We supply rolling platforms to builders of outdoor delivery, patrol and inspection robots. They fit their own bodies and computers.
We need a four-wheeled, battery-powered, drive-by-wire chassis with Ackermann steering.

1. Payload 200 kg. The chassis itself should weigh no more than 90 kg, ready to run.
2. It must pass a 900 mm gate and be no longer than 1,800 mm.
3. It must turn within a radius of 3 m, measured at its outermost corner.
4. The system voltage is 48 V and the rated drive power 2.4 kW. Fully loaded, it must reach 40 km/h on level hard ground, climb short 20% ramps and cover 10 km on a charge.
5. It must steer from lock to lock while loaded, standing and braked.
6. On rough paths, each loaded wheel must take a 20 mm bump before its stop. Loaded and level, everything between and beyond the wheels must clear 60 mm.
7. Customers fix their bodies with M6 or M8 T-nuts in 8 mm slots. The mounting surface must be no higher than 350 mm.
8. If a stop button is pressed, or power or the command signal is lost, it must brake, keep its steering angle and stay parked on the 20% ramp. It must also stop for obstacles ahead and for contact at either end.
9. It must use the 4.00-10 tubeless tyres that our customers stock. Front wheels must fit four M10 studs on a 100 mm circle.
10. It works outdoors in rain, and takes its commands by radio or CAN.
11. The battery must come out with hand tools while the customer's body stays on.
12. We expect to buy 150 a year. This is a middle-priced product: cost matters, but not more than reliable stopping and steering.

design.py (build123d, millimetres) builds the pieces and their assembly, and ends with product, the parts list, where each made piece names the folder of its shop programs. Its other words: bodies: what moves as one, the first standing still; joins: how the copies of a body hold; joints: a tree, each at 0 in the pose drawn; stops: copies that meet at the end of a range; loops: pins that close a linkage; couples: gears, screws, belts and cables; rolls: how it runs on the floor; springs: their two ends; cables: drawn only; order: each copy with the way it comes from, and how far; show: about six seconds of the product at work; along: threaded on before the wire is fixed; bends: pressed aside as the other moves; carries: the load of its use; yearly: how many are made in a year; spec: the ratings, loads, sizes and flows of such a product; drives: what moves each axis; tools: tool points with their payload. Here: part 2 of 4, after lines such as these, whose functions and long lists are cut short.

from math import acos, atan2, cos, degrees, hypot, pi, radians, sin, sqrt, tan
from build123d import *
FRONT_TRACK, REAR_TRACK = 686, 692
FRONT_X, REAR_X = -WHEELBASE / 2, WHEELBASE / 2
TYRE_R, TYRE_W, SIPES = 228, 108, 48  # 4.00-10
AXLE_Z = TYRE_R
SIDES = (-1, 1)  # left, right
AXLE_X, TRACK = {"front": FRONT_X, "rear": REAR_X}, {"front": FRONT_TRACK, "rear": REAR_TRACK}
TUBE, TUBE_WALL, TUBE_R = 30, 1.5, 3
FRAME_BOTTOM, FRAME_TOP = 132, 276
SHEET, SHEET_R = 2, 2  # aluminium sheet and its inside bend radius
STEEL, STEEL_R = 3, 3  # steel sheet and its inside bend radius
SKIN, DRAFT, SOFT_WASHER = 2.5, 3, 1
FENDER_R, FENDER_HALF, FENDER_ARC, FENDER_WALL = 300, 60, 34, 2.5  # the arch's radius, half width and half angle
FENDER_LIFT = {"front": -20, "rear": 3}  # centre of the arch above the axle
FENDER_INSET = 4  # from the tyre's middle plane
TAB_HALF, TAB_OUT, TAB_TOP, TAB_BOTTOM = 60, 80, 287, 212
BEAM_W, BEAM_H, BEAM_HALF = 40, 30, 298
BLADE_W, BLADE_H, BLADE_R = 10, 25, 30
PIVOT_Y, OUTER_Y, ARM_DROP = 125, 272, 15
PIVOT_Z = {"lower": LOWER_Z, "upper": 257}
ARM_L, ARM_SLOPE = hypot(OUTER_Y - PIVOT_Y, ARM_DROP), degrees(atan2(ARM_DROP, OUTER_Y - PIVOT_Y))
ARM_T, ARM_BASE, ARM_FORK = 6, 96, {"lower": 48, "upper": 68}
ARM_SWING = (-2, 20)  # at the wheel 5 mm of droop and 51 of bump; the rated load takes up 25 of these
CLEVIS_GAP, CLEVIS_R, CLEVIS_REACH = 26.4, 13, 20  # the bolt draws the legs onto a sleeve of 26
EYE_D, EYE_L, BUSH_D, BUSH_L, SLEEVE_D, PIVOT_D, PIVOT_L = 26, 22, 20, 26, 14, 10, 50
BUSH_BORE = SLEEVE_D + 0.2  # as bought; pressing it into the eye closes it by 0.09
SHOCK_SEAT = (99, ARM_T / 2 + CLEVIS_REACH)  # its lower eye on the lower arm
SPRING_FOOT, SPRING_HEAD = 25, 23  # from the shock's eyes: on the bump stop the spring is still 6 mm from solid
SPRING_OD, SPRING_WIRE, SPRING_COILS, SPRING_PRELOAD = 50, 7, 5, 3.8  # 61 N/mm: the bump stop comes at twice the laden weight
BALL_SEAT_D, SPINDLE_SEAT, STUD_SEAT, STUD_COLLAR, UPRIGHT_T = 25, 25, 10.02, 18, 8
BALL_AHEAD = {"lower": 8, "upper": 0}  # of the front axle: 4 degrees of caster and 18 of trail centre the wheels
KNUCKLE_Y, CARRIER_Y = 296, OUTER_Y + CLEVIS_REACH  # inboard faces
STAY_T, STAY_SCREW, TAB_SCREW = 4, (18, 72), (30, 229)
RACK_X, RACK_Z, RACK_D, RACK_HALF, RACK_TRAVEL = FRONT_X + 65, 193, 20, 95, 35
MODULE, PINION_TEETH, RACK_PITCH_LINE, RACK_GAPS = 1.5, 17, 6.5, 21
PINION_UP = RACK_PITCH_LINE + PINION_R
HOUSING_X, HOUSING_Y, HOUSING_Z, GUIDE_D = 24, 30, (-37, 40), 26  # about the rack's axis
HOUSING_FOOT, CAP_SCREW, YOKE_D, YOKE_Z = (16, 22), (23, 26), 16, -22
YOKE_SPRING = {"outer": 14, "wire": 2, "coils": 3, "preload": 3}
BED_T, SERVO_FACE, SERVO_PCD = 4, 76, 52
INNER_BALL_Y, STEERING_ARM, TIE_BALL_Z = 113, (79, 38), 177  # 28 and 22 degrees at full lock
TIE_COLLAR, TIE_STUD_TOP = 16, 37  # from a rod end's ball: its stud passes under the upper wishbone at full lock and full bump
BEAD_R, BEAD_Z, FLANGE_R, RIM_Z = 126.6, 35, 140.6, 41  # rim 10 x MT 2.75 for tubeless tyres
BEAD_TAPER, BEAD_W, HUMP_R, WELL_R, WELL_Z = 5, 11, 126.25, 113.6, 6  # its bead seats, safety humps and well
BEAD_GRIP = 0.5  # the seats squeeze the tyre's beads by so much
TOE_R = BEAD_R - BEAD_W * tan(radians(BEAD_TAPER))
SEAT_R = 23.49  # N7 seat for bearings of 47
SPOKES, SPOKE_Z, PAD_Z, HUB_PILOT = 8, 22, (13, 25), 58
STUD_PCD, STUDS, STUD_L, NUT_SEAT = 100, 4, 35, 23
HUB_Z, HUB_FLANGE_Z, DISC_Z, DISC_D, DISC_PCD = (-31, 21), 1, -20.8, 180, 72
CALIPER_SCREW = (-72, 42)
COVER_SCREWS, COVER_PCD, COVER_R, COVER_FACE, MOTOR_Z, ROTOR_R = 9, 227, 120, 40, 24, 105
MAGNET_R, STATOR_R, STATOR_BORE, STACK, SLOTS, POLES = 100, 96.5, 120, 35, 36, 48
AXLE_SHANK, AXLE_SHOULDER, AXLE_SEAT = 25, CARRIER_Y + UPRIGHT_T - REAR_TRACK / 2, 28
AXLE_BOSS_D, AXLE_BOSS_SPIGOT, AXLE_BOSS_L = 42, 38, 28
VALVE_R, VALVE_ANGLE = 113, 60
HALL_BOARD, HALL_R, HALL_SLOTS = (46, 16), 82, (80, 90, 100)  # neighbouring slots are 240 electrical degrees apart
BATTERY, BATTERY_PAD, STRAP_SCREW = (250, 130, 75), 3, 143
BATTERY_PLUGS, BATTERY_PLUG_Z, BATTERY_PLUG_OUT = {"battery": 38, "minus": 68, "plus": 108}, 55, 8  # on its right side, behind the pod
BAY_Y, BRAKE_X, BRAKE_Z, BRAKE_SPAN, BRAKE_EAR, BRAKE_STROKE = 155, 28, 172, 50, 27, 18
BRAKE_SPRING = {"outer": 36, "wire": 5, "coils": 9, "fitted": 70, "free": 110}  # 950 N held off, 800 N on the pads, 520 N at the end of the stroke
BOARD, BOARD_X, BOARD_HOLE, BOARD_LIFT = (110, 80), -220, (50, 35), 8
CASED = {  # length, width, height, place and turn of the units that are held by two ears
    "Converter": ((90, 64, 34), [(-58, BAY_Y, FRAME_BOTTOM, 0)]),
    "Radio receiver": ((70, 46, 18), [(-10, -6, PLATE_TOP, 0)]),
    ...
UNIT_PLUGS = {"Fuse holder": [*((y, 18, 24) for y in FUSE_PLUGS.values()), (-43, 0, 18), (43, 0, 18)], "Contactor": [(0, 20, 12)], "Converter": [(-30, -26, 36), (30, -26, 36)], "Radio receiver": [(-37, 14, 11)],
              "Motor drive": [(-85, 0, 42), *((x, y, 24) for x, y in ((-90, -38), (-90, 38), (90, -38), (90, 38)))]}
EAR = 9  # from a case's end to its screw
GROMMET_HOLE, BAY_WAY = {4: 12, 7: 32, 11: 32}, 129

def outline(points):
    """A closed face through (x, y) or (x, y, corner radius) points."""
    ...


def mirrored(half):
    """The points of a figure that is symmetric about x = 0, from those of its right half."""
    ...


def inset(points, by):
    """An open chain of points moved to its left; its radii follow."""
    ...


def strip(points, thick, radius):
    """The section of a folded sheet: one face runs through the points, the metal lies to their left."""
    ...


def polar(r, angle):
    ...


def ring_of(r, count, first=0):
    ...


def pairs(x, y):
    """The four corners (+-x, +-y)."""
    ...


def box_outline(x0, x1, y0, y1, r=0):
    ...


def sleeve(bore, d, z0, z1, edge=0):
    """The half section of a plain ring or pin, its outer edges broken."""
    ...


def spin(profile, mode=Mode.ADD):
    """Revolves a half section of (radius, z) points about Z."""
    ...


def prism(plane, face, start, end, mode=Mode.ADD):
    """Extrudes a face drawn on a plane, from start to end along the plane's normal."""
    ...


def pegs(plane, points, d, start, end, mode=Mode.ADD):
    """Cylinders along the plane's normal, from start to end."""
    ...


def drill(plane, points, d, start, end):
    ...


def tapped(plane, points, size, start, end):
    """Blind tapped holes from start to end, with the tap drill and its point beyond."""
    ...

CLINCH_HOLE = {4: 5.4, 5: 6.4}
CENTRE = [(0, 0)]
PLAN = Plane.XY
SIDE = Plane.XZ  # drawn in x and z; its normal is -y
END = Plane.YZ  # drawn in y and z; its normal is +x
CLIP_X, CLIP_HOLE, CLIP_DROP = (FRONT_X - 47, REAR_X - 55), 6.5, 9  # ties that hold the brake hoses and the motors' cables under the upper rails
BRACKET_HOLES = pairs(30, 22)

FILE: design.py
def turned(profile):
    with BuildPart() as p:
        spin(profile)
    return p.part


def make_bush():
    """One of a pair, its flange on the eye's end at z = 0; it turns on the sleeve."""
    bore, r, depth, flange = BUSH_BORE / 2, BUSH_D / 2 + 0.04, EYE_L / 2 - 1, (BUSH_L - EYE_L) / 2 - END_FLOAT
    return turned([(bore, -depth), (r - 0.5, -depth), (r, 0.5 - depth), (r, 0), (EYE_D / 2 - 0.5, 0), (EYE_D / 2 - 0.5, flange), (bore, flange)])


def make_bush_sleeve():
    return turned(sleeve(PIVOT_D + 0.2, SLEEVE_D, -BUSH_L / 2, BUSH_L / 2, 0.3))


def ball_socket(ball_r, mouth, top):
    """The hollow of a ball joint about the origin, open toward +z."""
    with BuildPart() as room:
        Sphere(ball_r + 0.05)
        spin([(0, 0), (top * tan(radians(mouth)), top), (0, top)])
    return room.part


CIRCLIP = (23.9, 30, 1.2)  # DIN 471 for 25: groove, outside, thickness


def make_circlip():
    groove, d, thick = CIRCLIP
    with BuildPart() as p:
        spin(sleeve(groove, d, 0, thick))
        prism(PLAN, box_outline(-2, 2, -d, 0), 0, thick, Mode.SUBTRACT)
    return p.part


def make_ball_joint():
    r = BALL_SEAT_D / 2 + 0.02
    with BuildPart() as p:
        spin([(0, -12), (9, -12), (12, -6), (15.5, -6), (15.5, -ARM_T / 2), (r, -ARM_T / 2), (r, ARM_T / 2), (CIRCLIP[0] / 2, ARM_T / 2), (CIRCLIP[0] / 2, ARM_T / 2 + 1.3),
              (r - 0.1, ARM_T / 2 + 1.3), (r - 0.1, 6), (12, 7), (0, 7)])
        add(ball_socket(9, 56, 8), mode=Mode.SUBTRACT)
    return p.part


STUD_TOP = STUD_COLLAR + UPRIGHT_T + 14


def ball_stud(collar, top):
    """A spanner holds it by its collar; its plain shank fits a reamed hole."""
    hexagon_foot = collar - 4.5
    with BuildPart() as p:
        Sphere(9)
        spin([(0, 0), (4.5, 0), (4.5, hexagon_foot - 2), (6.5, hexagon_foot), (6.5, collar), (5, collar), (5, top - 0.6), (4.4, top), (0, top)])
        prism(PLAN, hexagon(14), hexagon_foot, collar)
    return p.part


def make_ball_stud():
    return ball_stud(STUD_COLLAR, STUD_TOP)


def make_tie_rod_stud():
    return ball_stud(TIE_COLLAR, TIE_STUD_TOP)


def shock_eye(swing):
    """Where the shock's lower eye lies, from the lower arm's pivot, and the shock's length."""
    y, z = polar(hypot(*SHOCK_SEAT), degrees(atan2(SHOCK_SEAT[1], SHOCK_SEAT[0])) - ARM_SLOPE + swing)
    return y, z, hypot(y, PIVOT_Z["upper"] - PIVOT_Z["lower"] - z)


SHOCK_L = shock_eye(0)[2]
SHOCK_OUT, SHOCK_IN = shock_eye(ARM_SWING[0])[2] - SHOCK_L, SHOCK_L - shock_eye(ARM_SWING[1])[2]
SPRING_TOP = SHOCK_L - SPRING_HEAD
SPRING_L = SPRING_TOP - SPRING_FOOT
BUFFER_TOP, COLLAR_THREAD, COLLAR_T = SPRING_FOOT + 6, 33, 4
DAMPER_MOUTH = SHOCK_IN + BUFFER_TOP


def make_damper():
    """Along z, from the rod's eye at the origin to its own at SHOCK_L."""
    seat = SPRING_TOP
    with BuildPart() as p:
        spin([(5.05, DAMPER_MOUTH), (15, DAMPER_MOUTH), (15, seat - 9), (COLLAR_THREAD / 2, seat - 8), (COLLAR_THREAD / 2, seat + 5), (7, seat + 5), (7, SHOCK_L - 7), (0, SHOCK_L - 7),
              (0, seat - 3), (12, seat - 3), (12, DAMPER_MOUTH + 6), (5.05, DAMPER_MOUTH + 6)])
        pegs(END, [(0, SHOCK_L)], 20, -BUSH_L / 2, BUSH_L / 2)  # here and on the rod, the eye and the bush that it turns on are drawn as one
        drill(END, [(0, SHOCK_L)], PIVOT_D + 0.1, -20, 20)
    return p.part


def make_damper_rod():
    piston = DAMPER_MOUTH + 6 + SHOCK_OUT
    with BuildPart() as p:
        spin([(0, 7), (7, 7), (7, 12), (9, 14), (9, SPRING_FOOT - 7), (SPRING_OD / 2, SPRING_FOOT - 3), (SPRING_OD / 2, SPRING_FOOT), (17, SPRING_FOOT), (17, SPRING_FOOT + 2), (12, SPRING_FOOT + 2), (11, BUFFER_TOP), (5, BUFFER_TOP),
              (5, piston), (11.95, piston), (11.95, piston + 6), (0, piston + 6)])
        pegs(END, CENTRE, 20, -BUSH_L / 2, BUSH_L / 2)
        drill(END, CENTRE, PIVOT_D + 0.1, -20, 20)
    return p.part


def make_preload_collar():
    with BuildPart() as p:
        spin(sleeve(COLLAR_THREAD, SPRING_OD, 0, COLLAR_T, 0.3))
        with PolarLocations(SPRING_OD / 2, 6):  # notches for a hook spanner
            Box(4, 4, 3 * COLLAR_T, mode=Mode.SUBTRACT)
    return p.part


def make_road_spring():
    return turned(sleeve(SPRING_OD - 2 * SPRING_WIRE, SPRING_OD, 0, SPRING_L))


# uprights: plates drawn about the wheel's axis, x toward the tail and y up, 4 to each side of z = 0
JOINT_UP = {level: z - ARM_DROP - AXLE_Z for level, z in PIVOT_Z.items()}
STAY_HOLES = [(s * STAY_SCREW[0], STAY_SCREW[1]) for s in SIDES]
CALIPER_HOLES = [(CALIPER_SCREW[0], s * CALIPER_SCREW[1]) for s in SIDES]
PLATE_FACES = (-UPRIGHT_T / 2, UPRIGHT_T / 2)


def make_knuckle_plate():
    foot, head = JOINT_UP["lower"] + STUD_COLLAR - 6, STAY_SCREW[1] + 11
    (x, y), lug = CALIPER_SCREW, -BALL_AHEAD["lower"]
    with BuildPart() as p:
        prism(PLAN, outline([(lug - 22, foot, 4), (lug + 22, foot, 4), (20, -54, 8), (56, -42, 6), (56, -14, 6), (25, 10, 20), (25, 52, 10), (29, 60, 10), (29, head, 8), (-29, head, 8), (-29, y + 6, 8),
                             (x - 12, y + 14, 11), (x - 12, y - 10, 8), (-44, y - 22, 10), (-44, 22 - y, 10), (x - 12, 10 - y, 8), (x - 12, -y - 14, 11), (lug - 22, -y - 6, 8)]), *PLATE_FACES)
        drill(PLAN, CENTRE, SPINDLE_SEAT, *PLATE_FACES)
        drill(PLAN, CALIPER_HOLES, 8.5, *PLATE_FACES)
        drill(PLAN, STAY_HOLES, 6, *PLATE_FACES)
    return p.part


def make_knuckle_lug():
    """About its ball stud."""
    with BuildPart() as p:
        prism(PLAN, outline(mirrored([(11, -14, 11), (18, KNUCKLE_Y - OUTER_Y)])), *PLATE_FACES)
        drill(PLAN, CENTRE, STUD_SEAT, *PLATE_FACES)
    return p.part


def make_steering_arm():
    """About the upright through the upper ball joint."""
    (x, y), root = STEERING_ARM, KNUCKLE_Y - OUTER_Y
    with BuildPart() as p:
        prism(PLAN, outline([(22, root), (x - 7, -y - 19, 11.5), (x + 18, -y - 2, 11.5), (52, root - 8, 8), (52, root)]), *PLATE_FACES)
        drill(PLAN, [(x, -y)], STUD_SEAT, *PLATE_FACES)
    return p.part


def make_motor_carrier():
    (x0, x1), (low, high), head = (x + CLEVIS_GAP / 2 + STEEL + 4 for x in ARM_FORK.values()), JOINT_UP.values(), STAY_SCREW[1] + 11
    with BuildPart() as p:
        half = [(x0, low - 17, 5), (x0, low + 18, 5), (34, low + 34, 14), (34, high - 30, 14), (x1, high - 17, 5), (x1, high + 17, 5), (29, high + 22, 12), (29, head, 8)]
        prism(PLAN, outline(mirrored(half)), *PLATE_FACES)
        with BuildSketch() as window:
            with Locations((0, low + 30)):
                SlotOverall(68, 32, rotation=90)
            with Locations((0, STAY_SCREW[1] - 24)):
                Circle(16)
        prism(PLAN, window.sketch, *PLATE_FACES, Mode.SUBTRACT)
        drill(PLAN, CENTRE, AXLE_BOSS_SPIGOT + 0.3, *PLATE_FACES)
        drill(PLAN, STAY_HOLES, 6, *PLATE_FACES)
    return p.part


TAB_LEAN = degrees(atan2(4, TAB_TOP - TAB_BOTTOM + 4))
TAB_FACE = Plane((0, -TAB_OUT, TAB_TOP - 36), (1, 0, 0), (0, -cos(radians(TAB_LEAN)), sin(radians(TAB_LEAN))))  # the outside of the mudguard's tab
TAB_HOLES = [(s * TAB_SCREW[0], TAB_SCREW[1] - TAB_TOP + 36) for s in SIDES]


def fender_stay(end, plate_y):
    """About the centre of the mudguard's arch; its foot lies on the inboard face of the upright."""
    y, z = plate_y - TRACK[end] / 2 + FENDER_INSET - STAY_T, STAY_SCREW[1] - FENDER_LIFT[end]
    on_tab = lambda height: tuple(TAB_FACE.from_local_coords((0, height - TAB_TOP + 36, -FENDER_WALL)))[1:]
    with BuildPart() as p:
        prism(END, strip([on_tab(TAB_SCREW[1] + 10), on_tab(z + 58), (y, z + 24), (y, z - 10)], STAY_T, STAY_T + 1), -44, 44)
        fillet([e for e in p.edges() if abs(e.length - STAY_T) < 0.01 and not z < e.center().Z < TAB_SCREW[1]], 8)
        drill(SIDE, [(x, z) for x, _ in STAY_HOLES], 6.6, 0, 100)
        drill(TAB_FACE, TAB_HOLES, CLINCH_HOLE[5], -10, 0)
    return p.part


def make_front_fender_stay():
    return fender_stay("front", KNUCKLE_Y)


def make_rear_fender_stay():
    return fender_stay("rear", CARRIER_Y)


# ================================================================ wheels: about z, which runs outward
def make_tyre():
    bead = [(TOE_R - BEAD_GRIP, BEAD_Z - BEAD_W + 0.5), (BEAD_R - BEAD_GRIP, BEAD_Z, 4), (FLANGE_R + 0.5, BEAD_Z, 4), (FLANGE_R + 0.5, RIM_Z + 1), (150, 47.5), (151.5, 49.5), (178, TYRE_W / 2 + 2, 110), (203, 51.5), (204, 52.3), (206, 50.6),
            (TYRE_R - 4, 44, 14)]
    grooves = [(TYRE_R - 1.3, 25), (TYRE_R - 6, 24), (TYRE_R - 6, 21), (TYRE_R - 0.9, 20), (TYRE_R, 2.5), (TYRE_R - 5, 1.5)]
    half = [(TYRE_R - 11, 38, 12), (178, TYRE_W / 2 - 3, 70), (151, 39, 10), (FLANGE_R, 25), *bead, *grooves]
    with BuildPart() as p:
        spin([*half, *((q[0], -q[1], *q[2:]) for q in half[::-1])])
        for s in SIDES:  # sipes in the shoulders, and slanted ones across the two ribs
            with Locations((0, 0, s * 41)), PolarLocations(TYRE_R - 1, SIPES, 180 / SIPES * (s > 0)), Locations(Rot(0, -s * 22, 0)):
                Box(14, 3, 28, mode=Mode.SUBTRACT)
            with Locations((0, 0, s * 11.5)), PolarLocations(TYRE_R, SIPES, 180 / SIPES * (s < 0)), Locations(Rot(20, 0, 0)):
                Box(7, 2, 23, mode=Mode.SUBTRACT)
    return p.part


def rim_outside():
    """The tyre's side of a rim, from its inboard flange to its outboard one."""
    toe = BEAD_Z - BEAD_W
    half = [(WELL_R, WELL_Z, 6), (HUMP_R, WELL_Z + HUMP_R - WELL_R, 3), (HUMP_R, toe - 2), (TOE_R, toe), (BEAD_R, BEAD_Z, 2.5), (FLANGE_R, BEAD_Z, 3), (FLANGE_R, RIM_Z - 0.8), (FLANGE_R - 0.8, RIM_Z)]
    return [*((q[0], -q[1], *q[2:]) for q in half[::-1]), *half]


BARREL_R, LIP_R, BOSS_R, BOSS_Z, SPOKE_CREST = 108, 122, 33, 38, 45.5
BARREL = [(BARREL_R, SPOKE_Z), (BARREL_R + 1, -8, 6), (121, -20, 6), (121.6, -RIM_Z)]  # as cast
WHEEL_PAD = [(63.5, PAD_Z[0]), (64, SPOKE_Z), (63.5, PAD_Z[1] + 1), (BOSS_R + 2, PAD_Z[1] + 1), (BOSS_R + 1, SPOKE_CREST + 2), (0, SPOKE_CREST + 2)]  # as cast
STUD_HOLES = ring_of(STUD_PCD / 2, STUDS, 180 / SPOKES)
FRONT_VALVE = Plane((0, 0, 4), (0, 0, 1), (*polar(1, 180 / SPOKES), 0))


def spoke():
    """One spoke as cast, with its draft."""
    half = [(BOSS_R - 5, 10), (52, 5.5, 40), (94, 5.5, 40), (LIP_R + 2, 16)]
    with BuildPart() as p:
        extrude(PLAN.offset(SPOKE_Z) * outline(half + [(q[0], -q[1], *q[2:]) for q in half[::-1]]), SPOKE_CREST + 2 - SPOKE_Z, taper=3)
    return p.part


def wheel_face():
    """All in front of the face that the lathe leaves."""
    return [(0, BOSS_Z), (BOSS_R, BOSS_Z), (82, SPOKE_CREST, 100), (102, SPOKE_CREST, 80), (LIP_R, RIM_Z), (FLANGE_R + 9, RIM_Z), (FLANGE_R + 9, 60), (0, 60)]


def make_front_wheel():
    with BuildPart() as p:
        spin([*rim_outside(), (LIP_R, RIM_Z), *BARREL])
        spin([(0, PAD_Z[0]), *WHEEL_PAD])
        with PolarLocations(0, SPOKES):
            add(spoke())
        spin(wheel_face(), Mode.SUBTRACT)
        spin([(0, 0), (HUB_PILOT / 2 + 1, 0), (HUB_PILOT / 2 + 1, PAD_Z[0]), (HUB_PILOT / 2, PAD_Z[0] + 1), (HUB_PILOT / 2, 50), (0, 50)], Mode.SUBTRACT)
        drill(PLAN, STUD_HOLES, 11, 0, 30)  # four M10 studs on 100
        drill(PLAN, STUD_HOLES, NUT_SEAT, PAD_Z[1] - 1, 50)
        drill(FRONT_VALVE, CENTRE, 8, 100, 120)
    return p.part


CAP_SECTION = [(26, 30), (HUB_PILOT / 2 - 0.6, 30), (HUB_PILOT / 2 + 0.045, 31), (HUB_PILOT / 2 + 0.045, BOSS_Z), (BOSS_R - 1, BOSS_Z), (BOSS_R - 1, 44), (28, 48, 3), (0, 48), (0, 44.5), (26, 44.5)]


def make_hub_cap():
    return turned(CAP_SECTION)


BEARINGS = {6204: (20, 28.6, 47, 14), 6006: (30, 38, 55, 13), 6002: (15, 20.4, 32, 9)}  # bore, inner ring, outside, width
END_FLOAT = 0.2  # keeps a pair of bearings from being jammed endwise
HUB_SEATS = (HUB_Z[0] + BEARINGS[6204][3], HUB_Z[1] - BEARINGS[6204][3])
DISC_T, DISC_THREAD, DISC_HOLES = 2.8, 13, ring_of(DISC_PCD / 2, 4, 45 + 180 / SPOKES)


def make_front_hub():
    z0, z1 = HUB_Z
    pilot = HUB_PILOT / 2 - 0.05
    with BuildPart() as p:
        spin([(SEAT_R, z0 + 0.5), (24, z0), (pilot - 0.5, z0), (pilot, z0 + 0.5), (pilot, DISC_Z + DISC_T), (42, DISC_Z + DISC_T), (42, HUB_FLANGE_Z), (59.5, HUB_FLANGE_Z), (60, HUB_FLANGE_Z + 0.5), (60, PAD_Z[0] - 0.5),
              (59.5, PAD_Z[0]), (pilot, PAD_Z[0]), (pilot, z1 - 0.5), (pilot - 0.5, z1), (24, z1), (SEAT_R, z1 - 0.5), (SEAT_R, HUB_SEATS[1] - END_FLOAT), (21, HUB_SEATS[1] - END_FLOAT), (21, HUB_SEATS[0]), (SEAT_R, HUB_SEATS[0])])
        drill(PLAN, STUD_HOLES, 10.2, HUB_FLANGE_Z, PAD_Z[0])
        tapped(PLAN, DISC_HOLES, 6, DISC_Z + DISC_T, DISC_Z + DISC_T + DISC_THREAD)
    return p.part


def make_bearing_spacer():
    return turned(sleeve(20.5, 28, *HUB_SEATS, 0.3))


HUB_WASHER, AXLE_WASHER = (17, 28, 2.5), (21, 37, 3)  # ISO 7092 and ISO 7089: bore, outside, thickness


def make_washer(bore, d, thick):
    return turned(sleeve(bore, d, 0, thick))


SPINDLE_HEAD = KNUCKLE_Y - FRONT_TRACK / 2
SPINDLE_THREAD, RELIEF = (HUB_Z[1] - 1, HUB_Z[1] + 22), (6.9, 4.15)  # M16 x 1.5, and the radius and width of its relief


def make_spindle():
    z0, (t0, t1), step = SPINDLE_HEAD, SPINDLE_THREAD, SPINDLE_HEAD + UPRIGHT_T - 0.7
    return turned([(0, z0 - 4), (15.5, z0 - 4), (16, z0 - 3.5), (16, z0), (SPINDLE_SEAT / 2 + 0.02, z0), (SPINDLE_SEAT / 2 + 0.02, step - 0.5), (12, step), (9.995, step, 0.5), (9.995, t0 - 0.5),
                   (9.5, t0), (RELIEF[0], t0), (RELIEF[0], t0 + RELIEF[1]), (8, t0 + RELIEF[1]), (8, t1 - 1), (7, t1), (0, t1)])


def make_spindle_collar():
    """Through it the hub nut clamps the knuckle's plate against the spindle's head."""
    z0, z1, bore = SPINDLE_HEAD + UPRIGHT_T, HUB_Z[0], 10.05
    return turned([(bore + 0.5, z0), (17.5, z0), (18, z0 + 0.5), (18, z1 - 2), (14, z1 - 2), (14, z1), (bore + 0.5, z1), (bore, z1 - 0.5), (bore, z0 + 0.5)])


def make_brake_disc(stock=0):
    z0, z1 = DISC_Z - stock, DISC_Z + DISC_T + stock
    with BuildPart() as p:
        with BuildSketch(PLAN.offset(z0)):
            Circle(DISC_D / 2)
            Circle(HUB_PILOT / 2 + 0.1, mode=Mode.SUBTRACT)
            with PolarLocations(55, 8):
                SlotOverall(28, 14, rotation=90, mode=Mode.SUBTRACT)
        extrude(amount=z1 - z0)
        drill(PLAN, ring_of(74, 12) + ring_of(82, 12, 15), 6, z0, z1)
        drill(PLAN, DISC_HOLES, 6.6, z0, z1)
    return p.part


CALIPER_Z = SPINDLE_HEAD + UPRIGHT_T
CALIPER_PORT = (-86, 0, CALIPER_Z - 12)


def make_caliper():
    x, y = CALIPER_SCREW
    half = [(x + 11, y + 11, 9), (x - 11, y + 11, 9), (-100, 26, 6), (-104, 0, 60)]
    with BuildPart() as p:
        prism(PLAN, outline(half + [(q[0], -q[1], q[2]) for q in half[-2::-1]]), CALIPER_Z, CALIPER_Z + 11)
        prism(PLAN, outline([(-67, 28, 6), (-100, 26, 6), (-104, 0, 60), (-100, -26, 6), (-67, -28, 6)]), CALIPER_Z + 11, -5)
        pegs(PLAN, [(-82, 0)], 30, CALIPER_Z - 5, -3)
        pegs(PLAN, [CALIPER_PORT[:2]], 14, CALIPER_PORT[2], CALIPER_Z)  # M10 banjo
        drill(PLAN, CENTRE, DISC_D + 4, DISC_Z - 0.4, DISC_Z + DISC_T + 0.4)
        drill(PLAN, CALIPER_HOLES, 8, CALIPER_Z, CALIPER_Z + 11)
    return p.part


def make_tyre_valve():
    with BuildPart() as p:
        spin([(1.5, -5), (4, -5), (4, 0), (4.8, 0), (4.8, 14), (3.8, 15), (3.8, 20), (4.8, 20), (4.8, 28), (4, 29), (0, 29), (0, 18), (1.5, 18)])
    return p.part


def make_angled_valve():
    """Its stem points along x, out between two spokes."""
    knee = [(0, 12)]
    with BuildPart() as p:
        spin([(1.5, -5), (4, -5), (4, 0), (4.8, 0), (4.8, 16), (3.8, 17), (0, 17), (0, 12), (1.5, 12)])
        pegs(END, knee, 7.6, 2, 22)
        pegs(END, knee, 9.6, 22, 30)
    return p.part


# ---------------------------------------------------------------- hub motor
COVER_HOLES = ring_of(COVER_PCD / 2, COVER_SCREWS)
VALVE_AT = polar(VALVE_R, VALVE_ANGLE)
VALVE_WAY = Plane((0, 0, 0), (0, 0, 1), (*polar(1, VALVE_ANGLE), 0))
SPIGOT_Z, COVER_SEAT, SCREW_SEAT, LUG_TOP, RIM_THREAD, VALVE_THREAD = 18, 30, 35, 43, 10.5, 7
VALVE_FLOOR, AIR_Z, AIR_D = 13.5, 15.5, 3  # the valve's hole, and the passage from it to the tyre
SPIGOT_R = {"outer": ROTOR_R + 1, "inner": ROTOR_R - 1}  # the ring passes the outer cover's seat without touching it, and stops at the inner one's


def make_motor_rim():
    outer, inner = SPIGOT_R.values()
    recess = [(122, RIM_Z), (121, RIM_Z - 1), (121, MOTOR_Z)]
    bore = [(outer + 1, MOTOR_Z), (outer, MOTOR_Z - 2), (outer, SPIGOT_Z - 0.5), (ROTOR_R, SPIGOT_Z - 1.5), (ROTOR_R, -STACK / 2), (inner, -STACK / 2), (inner, 2 - MOTOR_Z), (inner + 1, -MOTOR_Z)]
    with BuildPart() as p:
        spin([*rim_outside(), *recess, *bore, *((r, -z) for r, z in recess[::-1])])
        for s in SIDES:
            tapped(PLAN, COVER_HOLES, 5, s * MOTOR_Z, s * (MOTOR_Z - RIM_THREAD))
        drill(PLAN, [VALVE_AT], 8, MOTOR_Z - VALVE_THREAD, MOTOR_Z)
        with Locations(VALVE_AT):
            add(turned([(0, VALVE_FLOOR - 2), (3.4, VALVE_FLOOR), (3.4, MOTOR_Z), (0, MOTOR_Z)]), mode=Mode.SUBTRACT)
        drill(VALVE_WAY, [(AIR_Z, 0)], AIR_D, VALVE_R, FLANGE_R)
    return p.part


def make_rotor_ring():
    """Its outside is knurled, so that it stays fast in the aluminium rim when that is hot."""
    return turned(sleeve(2 * MAGNET_R, 2 * ROTOR_R + 0.08, -STACK / 2, STACK / 2, 0.5))


def make_magnets():
    with BuildPart() as p:
        spin(sleeve(2 * STATOR_R + 1.4, 2 * MAGNET_R - 0.1, -STACK / 2, STACK / 2))
        with PolarLocations(STATOR_R + 1, POLES):
            Box(4, 1, STACK, mode=Mode.SUBTRACT)
    return p.part


def make_stator():
    with BuildPart() as p:
        with BuildSketch(PLAN.offset(-STACK / 2)):
            Circle(STATOR_R)
            Circle(STATOR_BORE / 2, mode=Mode.SUBTRACT)
            with PolarLocations(STATOR_R - 10, SLOTS):
                Rectangle(28, 2.5, mode=Mode.SUBTRACT)
        extrude(amount=STACK)
        with Locations(*(Rot(0, 0, angle) for angle in HALL_SLOTS)), Locations((STATOR_R, 0, -STACK / 2)):
            Box(3.4, 4.2, 6.2, mode=Mode.SUBTRACT)  # notches for the Hall sensors
    return p.part


def make_hall_sensor():
    """About the motor's axis, in the mouth of a slot."""
    with BuildPart() as p:
        prism(PLAN, box_outline(STATOR_R - 1.7, STATOR_R - 0.2, -2.05, 2.05), -STACK / 2, 3.1 - STACK / 2)
    return p.part


WINDING_TOP = STACK / 2 + 8


def make_end_winding():
    with BuildPart() as p:
        spin(sleeve(138, 150, STACK / 2, WINDING_TOP - 2))
        coil = Solid.extrude(END.offset(71) * outline(mirrored([(5.8, STACK / 2), (5.8, WINDING_TOP, 4)])), (21, 0, 0))
        with PolarLocations(0, SLOTS, 180 / SLOTS):
            add(coil)
    return p.part


def make_hall_board():
    with BuildPart() as p:
        with BuildSketch():
            RectangleRounded(*HALL_BOARD, 1)
        extrude(amount=1.6)
    return p.part


KEY_W, KEY_Z, KEYWAY_TOP = 8, (2, 22), AXLE_SEAT / 2 + 3.3
CARRIER_HOLES = ring_of(40, 6)


def make_stator_carrier():
    """The stator's seat is knurled."""
    r, seat = STATOR_BORE / 2 + 0.03, AXLE_SEAT / 2
    with BuildPart() as p:
        spin([(seat + 0.5, 0), (55, 0), (55, -20), (55.5, -20.5), (62.5, -20.5), (63, -20), (63, -STACK / 2), (r, -STACK / 2), (r, 5), (r - 1, 6), (24, 6, 3), (24, 22.5), (23.5, 23), (seat + 0.5, 23), (seat, 22.5), (seat, 0.5)])
        prism(PLAN, box_outline(0, KEYWAY_TOP, -KEY_W / 2, KEY_W / 2), 0, 23, Mode.SUBTRACT)
        drill(PLAN, CARRIER_HOLES, 20, 0, 6)
    return p.part


BOSS_END = AXLE_SHOULDER - AXLE_BOSS_L
SHANK_END, AXLE_THREAD_END, AXLE_END = BOSS_END + 1, BOSS_END - 1.5, BOSS_END - 26  # M20 x 1.5
TORQUE_KEY_Z, BOSS_KEYWAY_TOP = (SHANK_END + 1, AXLE_SHOULDER - 1), AXLE_SHANK / 2 + 3.3  # 160 MPa on its flanks at 100 N m
MOTOR_CABLE, CABLE_BORE, CABLE_BORE_END, CABLE_SLOT, CABLE_SLOT_FLOOR = 11, 13, -10, (-22, -4), -1


def make_axle_boss(stock=0):
    """Welded into the carrier: its bore takes the wheel's tilting moment, and its keyway the motor's torque. stock: left in the bore for the reamer."""
    bore, r, spigot, plate = AXLE_SHANK / 2, AXLE_BOSS_D / 2, AXLE_BOSS_SPIGOT / 2, AXLE_SHOULDER - UPRIGHT_T
    with BuildPart() as p:
        spin([(bore + 0.5, BOSS_END), (r - 0.5, BOSS_END), (r, BOSS_END + 0.5), (r, plate), (spigot, plate), (spigot, AXLE_SHOULDER - 0.5), (spigot - 0.5, AXLE_SHOULDER), (bore + 0.5, AXLE_SHOULDER),
              (bore - stock, AXLE_SHOULDER - 0.5 - stock), (bore - stock, BOSS_END + 0.5 + stock)])
        prism(PLAN, box_outline(0, BOSS_KEYWAY_TOP, -KEY_W / 2, KEY_W / 2), BOSS_END, AXLE_SHOULDER, Mode.SUBTRACT)
    return p.part

def make_motor_axle():
    seat, step, bore, shank, journal = AXLE_SEAT / 2 + 0.02, MOTOR_Z - END_FLOAT, CABLE_BORE / 2, AXLE_SHANK / 2 - 0.015, BEARINGS[6006][0] / 2 + 0.005
    with BuildPart() as p:
        spin([(bore, AXLE_END + 0.5), (bore + 0.5, AXLE_END), (9, AXLE_END), (10, AXLE_END + 1), (10, SHANK_END), (shank - 0.5, SHANK_END), (shank, SHANK_END + 0.5), (shank, AXLE_SHOULDER, 0.5),
              (journal - 0.3, AXLE_SHOULDER), (journal, AXLE_SHOULDER + 1), (journal, -MOTOR_Z), (17.5, -MOTOR_Z), (18, 0.5 - MOTOR_Z), (18, 0), (seat, 0),
              (seat, step - 1), (seat - 0.5, step), (10.005, step), (10.005, MOTOR_Z + 13), (9.5, MOTOR_Z + 14), (0, MOTOR_Z + 14), (0, CABLE_BORE_END + 0.6 * bore), (bore, CABLE_BORE_END)])
        with BuildSketch() as slot:
            with Locations((0, sum(CABLE_SLOT) / 2)):
                SlotOverall(CABLE_SLOT[1] - CABLE_SLOT[0], CABLE_BORE + 1, rotation=90)
        prism(END, slot.sketch, CABLE_SLOT_FLOOR, 20, Mode.SUBTRACT)  # the cable's way out to the windings
        for d, ends in ((AXLE_SEAT, KEY_Z), (AXLE_SHANK, TORQUE_KEY_Z)):
            prism(END, key_face(KEY_W, *ends), d / 2 - 4, 20, Mode.SUBTRACT)
    return p.part


def make_cable_seal():
    """Closes the axle's bore on the cable, grips that and keeps it off the steel edge."""
    bore, r = MOTOR_CABLE / 2 - 0.1, CABLE_BORE / 2 + 0.35
    return turned([(bore, -4), (r + 1, -4), (r + 2, 0), (r, 0), (r, 12), (r - 0.6, 13), (bore, 13)])


def key_face(width, z0, z1):
    with BuildSketch() as face:
        with Locations((0, (z0 + z1) / 2)):
            SlotOverall(z1 - z0, width, rotation=90)
    return face.sketch


def axle_key(d, ends):
    with BuildPart() as p:  # DIN 6885 A 8 x 7
        prism(END, key_face(KEY_W, *ends), d / 2 - 4, d / 2 + 3)
    return p.part


def make_axle_key():
    return axle_key(AXLE_SEAT, KEY_Z)


def make_torque_key():
    return axle_key(AXLE_SHANK, TORQUE_KEY_Z)


def cover_relief():
    """The ribs and screw lugs of a motor cover, as cast."""
    leg = [(95, 18), (70, 8), (49, 7)]
    with BuildPart() as p:
        line = leg + [(x, -y) for x, y in leg[::-1]]
        prism(PLAN, strip(inset(line, -1), 3.4, 2.5), COVER_FACE - 1, COVER_FACE + 2)
    with BuildPart() as lug:
        extrude(PLAN.offset(COVER_SEAT - 1) * box_outline(101, COVER_R - 0.5, -12, 12, 2), LUG_TOP - COVER_SEAT + 1, taper=2)
    return [*(Rot(0, 0, 360 * (k + 0.5) / COVER_SCREWS) * p.part for k in range(COVER_SCREWS)), *(Rot(0, 0, 360 * k / COVER_SCREWS) * lug.part for k in range(COVER_SCREWS))]


COVER_BOSS = {"outer": (32, 49, 6204, 40), "inner": (36, 44, 6006, 47)}  # its radius within, its top, its bearing, and the bore for the cap or the seal
BOSS_TOP, SEAL_TOP, CAP_RECESS = COVER_BOSS["outer"][1], COVER_BOSS["inner"][1], 52
ORING_DEPTH, ORING_Z = 1.55, (SPIGOT_Z + 2, SPIGOT_Z + 4.65)


def cover_outside(which, stock=0):
    """As cast, from the flange inward to the top of the boss."""
    r, top, *_ = COVER_BOSS[which]
    return [(COVER_R - 0.2, COVER_SEAT), (107.5, COVER_SEAT), (106.5, LUG_TOP - 0.5), (102.5, LUG_TOP - 0.5), (102, COVER_FACE), (r + 2.5, COVER_FACE), (r + 2.5 - (top + stock - COVER_FACE) / 20, top + stock)]


def cover_inside(which):
    """As cast, from the boss outward."""
    r = COVER_BOSS[which][0]
    return [(r, MOTOR_Z), (r + 1, COVER_FACE - 4, 3), (98, COVER_FACE - 4, 3), (99, SPIGOT_Z)]


def motor_cover(which):
    (_, top, number, bore), r, groove, (g0, g1) = COVER_BOSS[which], SPIGOT_R[which] - 0.03, SPIGOT_R[which] - ORING_DEPTH, ORING_Z
    seat, floor = BEARINGS[number][2] / 2 - 0.01, MOTOR_Z + BEARINGS[number][3]  # N7
    with BuildPart() as p:
        spin([*cover_inside(which), (r - 0.6, SPIGOT_Z), (r, SPIGOT_Z + 1), (r, g0), (groove, g0), (groove, g1), (r, g1), (r, MOTOR_Z), (COVER_R, MOTOR_Z), *cover_outside(which),
              (bore / 2 + 0.5, top), (bore / 2, top - 0.5), (bore / 2, floor), (seat, floor), (seat, MOTOR_Z + 0.5), (seat + 0.5, MOTOR_Z)])
        add(cover_relief())
        drill(PLAN, COVER_HOLES, 5.5, MOTOR_Z, 50)
        with PolarLocations(0, COVER_SCREWS):
            add(Solid.extrude(PLAN.offset(SCREW_SEAT) * outline([(COVER_PCD / 2 - 5, -5, 5), (130, -5), (130, 5), (COVER_PCD / 2 - 5, 5, 5)]), (0, 0, 20)), mode=Mode.SUBTRACT)
    return p.part


def make_outer_cover():
    with BuildPart() as p:
        add(motor_cover("outer"))
        drill(PLAN, [VALVE_AT], 10, MOTOR_Z, 50)
    return p.part


def make_inner_cover():
    return motor_cover("inner")


def make_motor_cap():
    return turned([(0, BOSS_TOP - 7), (19.4, BOSS_TOP - 7), (20.04, BOSS_TOP - 6), (20.04, BOSS_TOP), (30, BOSS_TOP), (30, 53), (29, 54), (22, 54), (21, 53), (21, CAP_RECESS), (0, CAP_RECESS)])


def make_shaft_seal():
    lip, r = BEARINGS[6006][0] / 2, COVER_BOSS["inner"][3] / 2 + 0.04
    return turned([(lip, 0), (r, 0), (r, 6), (lip, 6), (lip, 4.5), (r - 2, 4), (r - 2, 2), (lip, 1.5)])


def make_cover_oring(which):
    with BuildPart() as p:
        Torus(SPIGOT_R[which] - ORING_DEPTH + 1, 1)
    return p.part


def make_inner_ring(number):
    bore, ring, _, width = BEARINGS[number]
    return turned(sleeve(bore, ring, 0, width))


def make_outer_ring(number):
    _, ring, d, width = BEARINGS[number]
    return turned(sleeve(ring + 0.6, d, 0, width, 0.3))


# ================================================================ steering gear: the housing lies about the rack's axis (y), the pinion above it along x
PINION_AXIS = [(0, PINION_UP)]
CAP_HOLES = [(s * CAP_SCREW[0], CAP_SCREW[1]) for s in SIDES]
LEAD_IN, CAP_THREAD, FOOT_THREAD = 0.5, 11, 15
PINION_BORE = 31.98  # N7 seat for bearings of 32
GUIDE_END, GUIDE_ROOT = RACK_HALF - RACK_TRAVEL, 17
BREATHER = (3, 11.2)  # a groove in each guide lets the air from one bellows to the other


def make_rack_housing():
    """Both bores run right through; the pinion's bearings stand between its shoulders and the two caps."""
    with BuildPart() as p:
        prism(PLAN, box_outline(-HOUSING_X, HOUSING_X, -HOUSING_Y, HOUSING_Y), *HOUSING_Z)
        drill(SIDE, CENTRE, GUIDE_D, -HOUSING_Y, HOUSING_Y)
        drill(END, PINION_AXIS, PINION_BORE, -HOUSING_X, HOUSING_X)
        for s in SIDES:
            tapped(END, CAP_HOLES, 4, s * HOUSING_X, s * (HOUSING_X - CAP_THREAD))
        drill(PLAN, CENTRE, YOKE_D, HOUSING_Z[0], 0)
        mouths = [e for face in p.faces().sort_by(SortBy.AREA).filter_by(GeomType.PLANE)[-6:] for wire in face.inner_wires() for e in wire.edges() if e.radius >= YOKE_D / 2]
        chamfer(mouths, LEAD_IN)
        tapped(PLAN, pairs(*HOUSING_FOOT), 6, HOUSING_Z[0], HOUSING_Z[0] + FOOT_THREAD)
    return p.part


def make_rack_guide():
    r, bore = GUIDE_D / 2 + 0.03, RACK_D / 2
    with BuildPart() as p:
        spin([(bore + 0.5, GUIDE_ROOT), (r - 0.5, GUIDE_ROOT), (r, GUIDE_ROOT + 1), (r, HOUSING_Y), (15, HOUSING_Y), (15, GUIDE_END - 0.5), (14.5, GUIDE_END), (bore + 0.5, GUIDE_END), (bore, GUIDE_END - 0.5), (bore, GUIDE_ROOT + 0.5)])
        prism(PLAN, box_outline(0, BREATHER[1], -BREATHER[0] / 2, BREATHER[0] / 2), GUIDE_ROOT, GUIDE_END, Mode.SUBTRACT)
    return p.part


RACK_FLAT, RACK_THREAD, RACK_PLAY, BACKLASH = 56, 18, 0.08, 0.1


def make_rack():
    """Along z, its teeth toward +x."""
    r, pitch, slope = (RACK_D - RACK_PLAY) / 2, pi * MODULE, tan(radians(20))
    tip, root = RACK_PITCH_LINE + MODULE, RACK_PITCH_LINE - 1.25 * MODULE
    gap = [(x, s * (pitch / 4 + BACKLASH / 2 + (x - RACK_PITCH_LINE) * slope)) for x, s in ((root, 1), (tip + 1, 1), (tip + 1, -1), (root, -1))]
    with BuildPart() as p:
        spin(sleeve(0, 2 * r, -RACK_HALF, RACK_HALF, 0.8))
        prism(SIDE, box_outline(tip, 20, -RACK_FLAT, RACK_FLAT), -20, 20, Mode.SUBTRACT)
        with Locations(*((0, 0, (k - RACK_GAPS // 2) * pitch) for k in range(RACK_GAPS))):
            add(Solid.extrude(SIDE.offset(-20) * outline(gap), (0, -40, 0)), mode=Mode.SUBTRACT)
        for s in SIDES:
            tapped(PLAN, CENTRE, 12, s * RACK_HALF, s * (RACK_HALF - RACK_THREAD))
    return p.part


def gear_face(module, teeth):
    """Involute teeth of 20 degrees; one tooth points along +x."""
    pitch_r = module * teeth / 2
    base, tip, root = pitch_r * cos(radians(20)), pitch_r + module, pitch_r - 1.25 * module
    involute = lambda r: degrees(tan(acos(base / r)) - acos(base / r))
    half = lambda r: 90 / teeth + involute(pitch_r) - involute(r)
    radii, edges = [base + (tip - base) * f for f in (0, 0.15, 0.4, 0.7, 1)], []
    for k in range(teeth):
        a, step = 360 * k / teeth, 360 / teeth
        edges += [Edge.make_line(polar(root, a - half(base)), polar(base, a - half(base))), Edge.make_spline([Vector(polar(r, a - half(r))) for r in radii]),
                  Edge.make_three_point_arc(polar(tip, a - half(tip)), polar(tip, a), polar(tip, a + half(tip))), Edge.make_spline([Vector(polar(r, a + half(r))) for r in radii[::-1]]),
                  Edge.make_line(polar(base, a + half(base)), polar(root, a + half(base))), Edge.make_three_point_arc(polar(root, a + half(base)), polar(root, a + step / 2), polar(root, a + step - half(base)))]
    return Face(Wire(edges))


PINION_FACE, PINION_ENDS, PINION_KEY = 10, (-44, 48), (31, 45)
ENCODER_FLAT = (3, -32)  # its height above the axis, and where it ends
PINION_SHOULDER = HOUSING_X - BEARINGS[6002][3] - END_FLOAT / 2
PINION_SEATS = [(7.97, PINION_ENDS[0], -HOUSING_X), (15.01, -HOUSING_X, -PINION_SHOULDER), (15.01, PINION_SHOULDER, HOUSING_X)]  # ground: diameter, from, to


def pinion_section(gear_r, stock=0):
    (z0, z1), seat = PINION_ENDS, PINION_SHOULDER
    stub, r = (d / 2 + stock for d, *_ in PINION_SEATS[:2])
    return [(0, z0), (3.5, z0), (stub, z0 + 0.5), (stub, -HOUSING_X), (7, -HOUSING_X), (r, 1 - HOUSING_X), (r, -seat), (9.5, -seat), (9.5, -PINION_FACE), (gear_r, -PINION_FACE), (gear_r, PINION_FACE), (9.5, PINION_FACE),
            (9.5, seat), (r, seat), (r, HOUSING_X - 1), (7, HOUSING_X), (7, z1 - 0.5), (6.5, z1), (0, z1)]


def make_pinion():
    with BuildPart() as p:
        spin(pinion_section(10))
        prism(PLAN, gear_face(MODULE, PINION_TEETH), -PINION_FACE, PINION_FACE)
        prism(END, key_face(5, *PINION_KEY), 4, 10, Mode.SUBTRACT)
        prism(PLAN, box_outline(ENCODER_FLAT[0], 10, -10, 10), PINION_ENDS[0], ENCODER_FLAT[1], Mode.SUBTRACT)
    return p.part


def make_pinion_key():
    with BuildPart() as p:  # DIN 6885 A 5 x 5 x 14
        prism(END, key_face(5, *PINION_KEY), 4, 9)
    return p.part


def make_coupling():
    with BuildPart() as p:
        spin(sleeve(14, 30, 29, 69, 1))
        prism(PLAN, box_outline(0, 9.3, -2.5, 2.5), 29, 69, Mode.SUBTRACT)
        for z in (42, 54):
            spin(sleeve(27, 32, z, z + 2), Mode.SUBTRACT)
    return p.part


def make_yoke():
    with BuildPart() as p:
        spin([(0, YOKE_Z), (7.4, YOKE_Z), (7.9, YOKE_Z + 0.5), (7.9, -RACK_D / 2 - 0.5), (7.4, (RACK_PLAY - RACK_D) / 2), (0, (RACK_PLAY - RACK_D) / 2)])
    return p.part


def make_yoke_spring():
    return turned(sleeve(YOKE_SPRING["outer"] - 2 * YOKE_SPRING["wire"], YOKE_SPRING["outer"], 0, YOKE_Z - HOUSING_Z[0]))


def cap_face():
    return box_outline(-29, 29, PINION_UP - 20, PINION_UP + 20, 5)


def make_bearing_cap():
    with BuildPart() as p:
        prism(PLAN, cap_face(), 0, STEEL)
        drill(PLAN, PINION_AXIS, 26, 0, STEEL)
        drill(PLAN, CAP_HOLES, 4.5, 0, STEEL)
    return p.part


def make_steering_encoder():
    with BuildPart() as p:
        prism(PLAN, cap_face(), 0, STEEL)
        pegs(PLAN, PINION_AXIS, 37, STEEL, 24)
        drill(PLAN, PINION_AXIS, 26, 0, 1.5)
        drill(PLAN, PINION_AXIS, 14.1, 0, 20.1)
        drill(PLAN, CAP_HOLES, 4.5, 0, STEEL)
    return p.part


def make_encoder_rotor():
    with BuildPart() as p:
        spin(sleeve(8, 14, PINION_ENDS[0], -HOUSING_X))
        prism(PLAN, box_outline(ENCODER_FLAT[0] + 0.03, 5, -3, 3), PINION_ENDS[0], ENCODER_FLAT[1] - 1)  # D bore
    return p.part


SERVO_L = 184


def make_steering_servo():
    """Along z from its mounting face: reducer, motor, holding brake, then the built-in drive."""
    with BuildPart() as p:
        prism(PLAN, box_outline(-30, 30, -30, 30, 6), 0, 16)
        pegs(PLAN, CENTRE, 58, 16, 58)
        pegs(PLAN, CENTRE, 40, -3, 0)
        prism(PLAN, box_outline(-30, 30, -30, 30, 6), 58, 72)
        prism(PLAN, box_outline(-29, 29, -29, 29, 9), 72, 128)
        pegs(PLAN, CENTRE, 56, 128, 152)
        prism(PLAN, box_outline(-30, 30, -30, 30, 4), 152, SERVO_L)
        pegs(PLAN, [(-14, s * 12) for s in SIDES], 14, SERVO_L, SERVO_L + 8)  # sockets for power and CAN
        drill(PLAN, CENTRE, 17.1, -3, 24)
        drill(PLAN, ring_of(SERVO_PCD / 2, 4, 45), 5, 0, 11)
    return p.part


def make_servo_shaft():
    with BuildPart() as p:
        spin([(0, -26), (6.5, -26), (7, -25.5), (7, -5), (8.5, -5), (8.5, 23.9), (0, 23.9)])
        prism(END, key_face(5, -24, -8), 4, 9)
    return p.part


TIE_ROD = Vector(STEERING_ARM[0] + FRONT_X - RACK_X, OUTER_Y - STEERING_ARM[1] - INNER_BALL_Y, TIE_BALL_Z - RACK_Z)  # on the right
TIE_END_L, SOCKET_R, BELLOWS_R, BELLOWS_WALL = 42, 14, 15, 1.4
BELLOWS_ENDS, BELLOWS_FOLDS, FOLD_DEPTH = (HOUSING_Y + 2, INNER_BALL_Y - 7), 5, 10  # the folds are 115 long, and span from 23 to 93 over the rack's travel
BEAD = [(BELLOWS_R, -5), (BELLOWS_R - 1, -4.5), (BELLOWS_R - 1, -2.5), (BELLOWS_R, -2), (BELLOWS_R, 0)]  # the bellows' end, clipped into a groove of the ball socket


def make_ball_socket():
    """About its ball; its stud screws into the rack."""
    z, seat = RACK_HALF - INNER_BALL_Y, BELLOWS_ENDS[1] - INNER_BALL_Y
    with BuildPart() as p:
        Sphere(SOCKET_R)
        split(bisect_by=PLAN.offset(6), keep=Keep.BOTTOM)
        spin([(0, z - 14), (5.3, z - 14), (6, z - 13.3), (6, z), (BELLOWS_R, z), *((r, seat + up) for r, up in BEAD), (0, seat)])
        add(ball_socket(10, 60, 7), mode=Mode.SUBTRACT)
    return p.part


def make_joint_boot():
    """About the ball: it grips the rod's neck and wipes the socket's round nose."""
    with BuildPart() as p:
        Sphere(SOCKET_R + BELLOWS_WALL)
        split(bisect_by=PLAN)
        pegs(PLAN, CENTRE, 13, 10, 16)
        Sphere(SOCKET_R + 0.05, mode=Mode.SUBTRACT)
        drill(PLAN, CENTRE, 9, 0, 16)
    return p.part


def make_tie_rod():
    end = TIE_ROD.length - TIE_END_L + 18
    with BuildPart() as p:
        Sphere(10)
        spin([(0, 0), (4.5, 0), (4.5, 16), (6, 22), (6, end - 36), (5, end - 35), (5, end - 0.6), (4.4, end), (0, end)])
    return p.part


def make_tie_rod_end():
    """About its ball, the shank along -y."""
    with BuildPart() as p:
        spin([(0, -12), (9, -12), (13, -7), (13, 6), (12, 7), (0, 7)])
        pegs(SIDE, CENTRE, 13, 8, 18)
        pegs(SIDE, CENTRE, 16, 17, TIE_END_L)
        drill(SIDE, CENTRE, 10, 20, TIE_END_L)
        add(ball_socket(9, 56, 8), mode=Mode.SUBTRACT)
    return p.part


def make_bellows():
    """Along z from the rack's middle."""
    (z0, z1), r, outer = BELLOWS_ENDS, BELLOWS_R, BELLOWS_R + BELLOWS_WALL
    step = (z1 - z0 - 16) / (2 * BELLOWS_FOLDS)
    folds = [(r + 0.6 + FOLD_DEPTH * (k % 2), z0 + 8 + k * step) for k in range(2 * BELLOWS_FOLDS + 1)]
    return turned([(r, z0), (r, z0 + 7), *folds, (r, z1 - 7), *((q, z1 + up) for q, up in BEAD), (outer, z1), (outer, z1 - 7), *((q + 2.2, z) for q, z in folds[::-1]), (outer, z0 + 7), (outer, z0)])


def make_bellows_clip():
    d = 2 * (BELLOWS_R + BELLOWS_WALL)
    with BuildPart() as p:
        spin(sleeve(d, d + 1.4, 0, 5))
        prism(PLAN, box_outline(d / 2 + 0.4, 20, -3, 3, 1), 0, 5)
    return p.part


# ================================================================ brake unit: along x, about the cylinder's axis
# The spring pushes the master cylinder's piston; the actuator pulls it back, and lets go when its clutch has no current. Two ties take the thrust.
BRAKE_EARS, BRACKET_T, EAR_T, TIE_D, TIE_THREAD = [(s * BRAKE_EAR, 0) for s in SIDES], 4, 6, 10, 12
ACTUATOR_L, ACTUATOR_NOSE, MOTOR_UP, MASTER_L, BRAKE_INLET, BRAKE_OUTLET = 104, 10 - BRAKE_SPAN, 38, 64, 22, 54
BRAKE_GAP = BRAKE_SPAN - BRACKET_T
SPRING_SEAT_X, SEAT_SPIGOT, SEAT_T = BRAKE_SPRING["fitted"] - BRAKE_GAP, 5, 3
SPRING_BORE = BRAKE_SPRING["outer"] - 2 * BRAKE_SPRING["wire"]
ROD_END_X, PUSH_BALL_X, PISTON_END_X = SPRING_SEAT_X - SEAT_SPIGOT, BRAKE_SPAN + 8, BRAKE_SPAN + 38


def make_brake_bracket():
    floor = FRAME_BOTTOM - BRAKE_Z
    with BuildPart() as p:
        prism(SIDE, strip([(-BRAKE_SPAN, 20), (-BRAKE_SPAN, floor), (BRAKE_SPAN, floor), (BRAKE_SPAN, 20)], BRACKET_T, BRACKET_T), -35, 35)
        fillet(p.edges().filter_by(Axis.X).group_by(Axis.Z)[-1], 8)
        prism(PLAN, box_outline(-22, 22, -24, 24, 6), floor, floor + BRACKET_T, Mode.SUBTRACT)
        drill(END, CENTRE, SPRING_BORE - 0.7, -BRAKE_SPAN, BRAKE_SPAN)
        drill(END, BRAKE_EARS, 5.5, -BRAKE_SPAN, BRAKE_SPAN)
        drill(PLAN, BRACKET_HOLES, 5, floor, floor + BRACKET_T)
    return p.part


def make_brake_tie():
    with BuildPart() as p:
        spin(sleeve(0, TIE_D, -BRAKE_GAP, BRAKE_GAP, 0.5))
        for s in SIDES:
            tapped(PLAN, CENTRE, 5, s * BRAKE_GAP, s * (BRAKE_GAP - TIE_THREAD))
    return p.part


def make_brake_spring():
    return turned(sleeve(SPRING_BORE, BRAKE_SPRING["outer"], 0, BRAKE_SPRING["fitted"]))


def make_spring_seat():
    """The spring bears on z = 0."""
    r, spigot = BRAKE_SPRING["outer"] / 2, SPRING_BORE / 2 - 0.5
    return turned([(4.25, -SEAT_SPIGOT), (spigot - 1, -SEAT_SPIGOT), (spigot, 1 - SEAT_SPIGOT), (spigot, 0), (r, 0), (r, SEAT_T - 0.5), (r - 0.5, SEAT_T), (4.25, SEAT_T)])


def ear_flange(x0, x1):
    with BuildSketch() as face:
        SlotOverall(2 * BRAKE_EAR + 14, 16)
    prism(END, face.sketch, x0, x1)
    drill(END, BRAKE_EARS, 5.5, x0, x1)


def make_brake_actuator():
    x = -BRAKE_SPAN
    with BuildPart() as p:
        ear_flange(x - EAR_T, x)
        pegs(END, CENTRE, 38, x - ACTUATOR_L, x)
        pegs(END, CENTRE, SPRING_BORE - 1, x, ACTUATOR_NOSE)  # centres it in the bracket, and the spring on it
        prism(END, box_outline(-19, 19, 0, MOTOR_UP + 18, 14), x - ACTUATOR_L, x - 80)
        pegs(END, [(0, MOTOR_UP)], 34, x - 80, x - 22)
        pegs(END, [(0, MOTOR_UP)], 14, x - 22, x - 14)  # keyed socket
        drill(END, CENTRE, 12.1, x - 60, ACTUATOR_NOSE)
    return p.part


def make_actuator_rod():
    with BuildPart() as p:
        pegs(END, CENTRE, 12, -BRAKE_SPAN - 55, ROD_END_X)
        pegs(END, CENTRE, 18, ACTUATOR_NOSE, ACTUATOR_NOSE + 4)
        drill(END, CENTRE, 8, ROD_END_X - 16, ROD_END_X)
    return p.part


def make_master_cylinder():
    x = BRAKE_SPAN
    with BuildPart() as p:
        ear_flange(x, x + EAR_T)
        pegs(END, CENTRE, 28, x, x + MASTER_L)
        pegs(PLAN, [(x + BRAKE_INLET, 0)], 10, 0, 20)  # from the reservoir
        pegs(PLAN, [(x + BRAKE_OUTLET, 0)], 14, 0, 24)  # double M10 banjo
        drill(END, CENTRE, 14.05, x, PISTON_END_X + BRAKE_STROKE)
    return p.part


def make_brake_piston():
    with BuildPart() as p:
        pegs(END, CENTRE, 14, BRAKE_SPAN + 1, PISTON_END_X)
        drill(END, CENTRE, 11, PUSH_BALL_X - 2.2, PUSH_BALL_X + 5)
        drill(END, CENTRE, 9.2, BRAKE_SPAN, PUSH_BALL_X)  # its lip is rolled over the push rod's ball
    return p.part


def make_push_rod():
    """Its ball floats in the piston, so it puts no side load on the bore."""
    collar = SPRING_SEAT_X + SEAT_T
    with BuildPart() as p:
        pegs(END, CENTRE, 8, ROD_END_X - 12, PUSH_BALL_X)
        prism(END, hexagon(13), collar, collar + 4)
        with Locations((PUSH_BALL_X, 0, 0)):
            Sphere(5, rotation=(0, 90, 0))
    return p.part


# ================================================================ electrics
RESERVOIR_OUTLET = -24


def make_cased(name):
    (length, width, height), _ = CASED[name]
    ear = min(width / 2, 22)
    with BuildPart() as p:
        if name == "Contactor":
            pegs(PLAN, CENTRE, width, 0, height)
        elif name == "Reservoir":  # its cup hangs through the plate; cap above, hose barb below
            spin([(0, RESERVOIR_OUTLET - 5), (5, RESERVOIR_OUTLET - 5), (5, -17), (width / 2, -15), (width / 2, height - 8), (width / 2 - 3, height - 8), (width / 2 - 3, height), (0, height)])
            pegs(END, [(0, RESERVOIR_OUTLET)], 7, 0, width / 2 - 2)
        else:
            prism(PLAN, box_outline(-length / 2, length / 2, -width / 2, width / 2, 3), 0, height)
        prism(PLAN, box_outline(-length / 2 - EAR - 7, length / 2 + EAR + 7, -ear, ear, 5), 0, 3)
        drill(PLAN, ring_of(length / 2 + EAR, 2), 5.5, 0, 3)
        if name in ("Motor drive", "Converter"):  # cooling fins
            with Locations((0, 0, height)), GridLocations(0, 10, 1, int(width / 10) - 1):
                Box(length, 6, height / 2.5, mode=Mode.SUBTRACT)
        if name in ("Contactor", "Fuse holder"):  # terminal studs
            pegs(PLAN, ring_of(14, 2), 8, height, height + 8)
        if name in UNIT_PLUGS:
            with Locations(*UNIT_PLUGS[name]):  # keyed sockets
                Box(12, 12, 12)
    return p.part


def make_battery():
    with BuildPart() as p:
        Box(*BATTERY, align=(Align.CENTER, Align.CENTER, Align.MIN))
        fillet(p.edges().filter_by(Axis.X), 5)
        pegs(SIDE, [(x, BATTERY_PLUG_Z) for x in BATTERY_PLUGS.values()], 16, 0, -BATTERY[1] / 2 - BATTERY_PLUG_OUT)  # keyed sockets
    return p.part


def make_control_board():
    with BuildPart() as p:
        with BuildSketch():
            RectangleRounded(*BOARD, 3)
        extrude(amount=1.6)
        drill(PLAN, pairs(*BOARD_HOLE), 3.2, 0, 1.6)
    return p.part


def make_soft_washer():
    return turned(sleeve(5.2, 11, 0, SOFT_WASHER))


def make_lead_bush():
    """Carries the contact edge's lead through the bumper beam."""
    return turned([(2.25, -1.5), (5.5, -1.5), (5.5, 0), (4.15, 0), (4.15, BEAM_W + BLADE_W - 1), (3.6, BEAM_W + BLADE_W), (2.25, BEAM_W + BLADE_W)])


def make_cable_clip():
    """Its barb snaps into a hole at z = 0; the cable runs along y."""
    r = CLIP_HOLE / 2
    with BuildPart() as p:
        spin([(0, -2), (7, -2), (7, 0), (r - 0.05, 0), (r - 0.05, TUBE_WALL), (r + 0.35, TUBE_WALL), (r - 0.8, 7), (0, 7)])
        pegs(SIDE, [(0, -CLIP_DROP)], 2 * CLIP_DROP - 3, -2.5, 2.5)
        drill(SIDE, [(0, -CLIP_DROP)], MOTOR_CABLE + 0.2, -7, 7)
    return p.part


def make_grommet(bore):
    a, b = GROMMET_HOLE[bore] / 2, GROMMET_HOLE[bore] / 2 + 2
    return turned([(bore / 2, -1.5), (b, -1.5, 0.6), (b, 0), (a, 0), (a, SHEET), (b, SHEET), (b, SHEET + 1.5, 0.6), (bore / 2, SHEET + 1.5)])


# panel parts: the panel's face is z = 0
def make_stop_button():
    return turned([(0, -44), (9.5, -44), (9.5, -14), (11, -14), (11, 0), (15, 0), (15, 9), (13, 12), (0, 12)])


def make_stop_head():
    return turned([(0, 12), (9, 12), (9, 17), (17, 19), (17, 27, 3), (0, 30)])


def make_key_switch():
    with BuildPart() as p:
        spin([(0, -36), (9.5, -36), (9.5, -14), (11, -14), (11, 0), (14, 0), (14, 4), (12, 6), (9, 6), (9, 5), (0, 5)])
        with Locations((0, 0, 5)):
            Box(2, 10, 6, mode=Mode.SUBTRACT)
    return p.part


def make_push_button():
    return turned([(0, -28), (6.5, -28), (6.5, -12), (8, -12), (8, 0), (9.5, 0), (9.5, 2), (8.5, 3), (6.5, 3), (6.5, 2), (6, 2), (6, 4), (0, 4)])


def make_socket(barrel):
    """The charger's plug takes a barrel of 16, a CAN lead one of 12: neither fits the other."""
    return turned([(0, -18), (6.5, -18), (6.5, -12), (8, -12), (8, 0), (10, 0), (10, 2), (barrel / 2, 2), (barrel / 2, 9), (barrel / 2 - 1.5, 9), (barrel / 2 - 1.5, 1), (0, 1)])


def make_panel_nut(d):
    with BuildPart() as p:
        with BuildSketch():
            RegularPolygon(d / 2 + 2, 6, major_radius=False, rotation=30)
            Circle(d / 2, mode=Mode.SUBTRACT)
        extrude(amount=4)
    return p.part
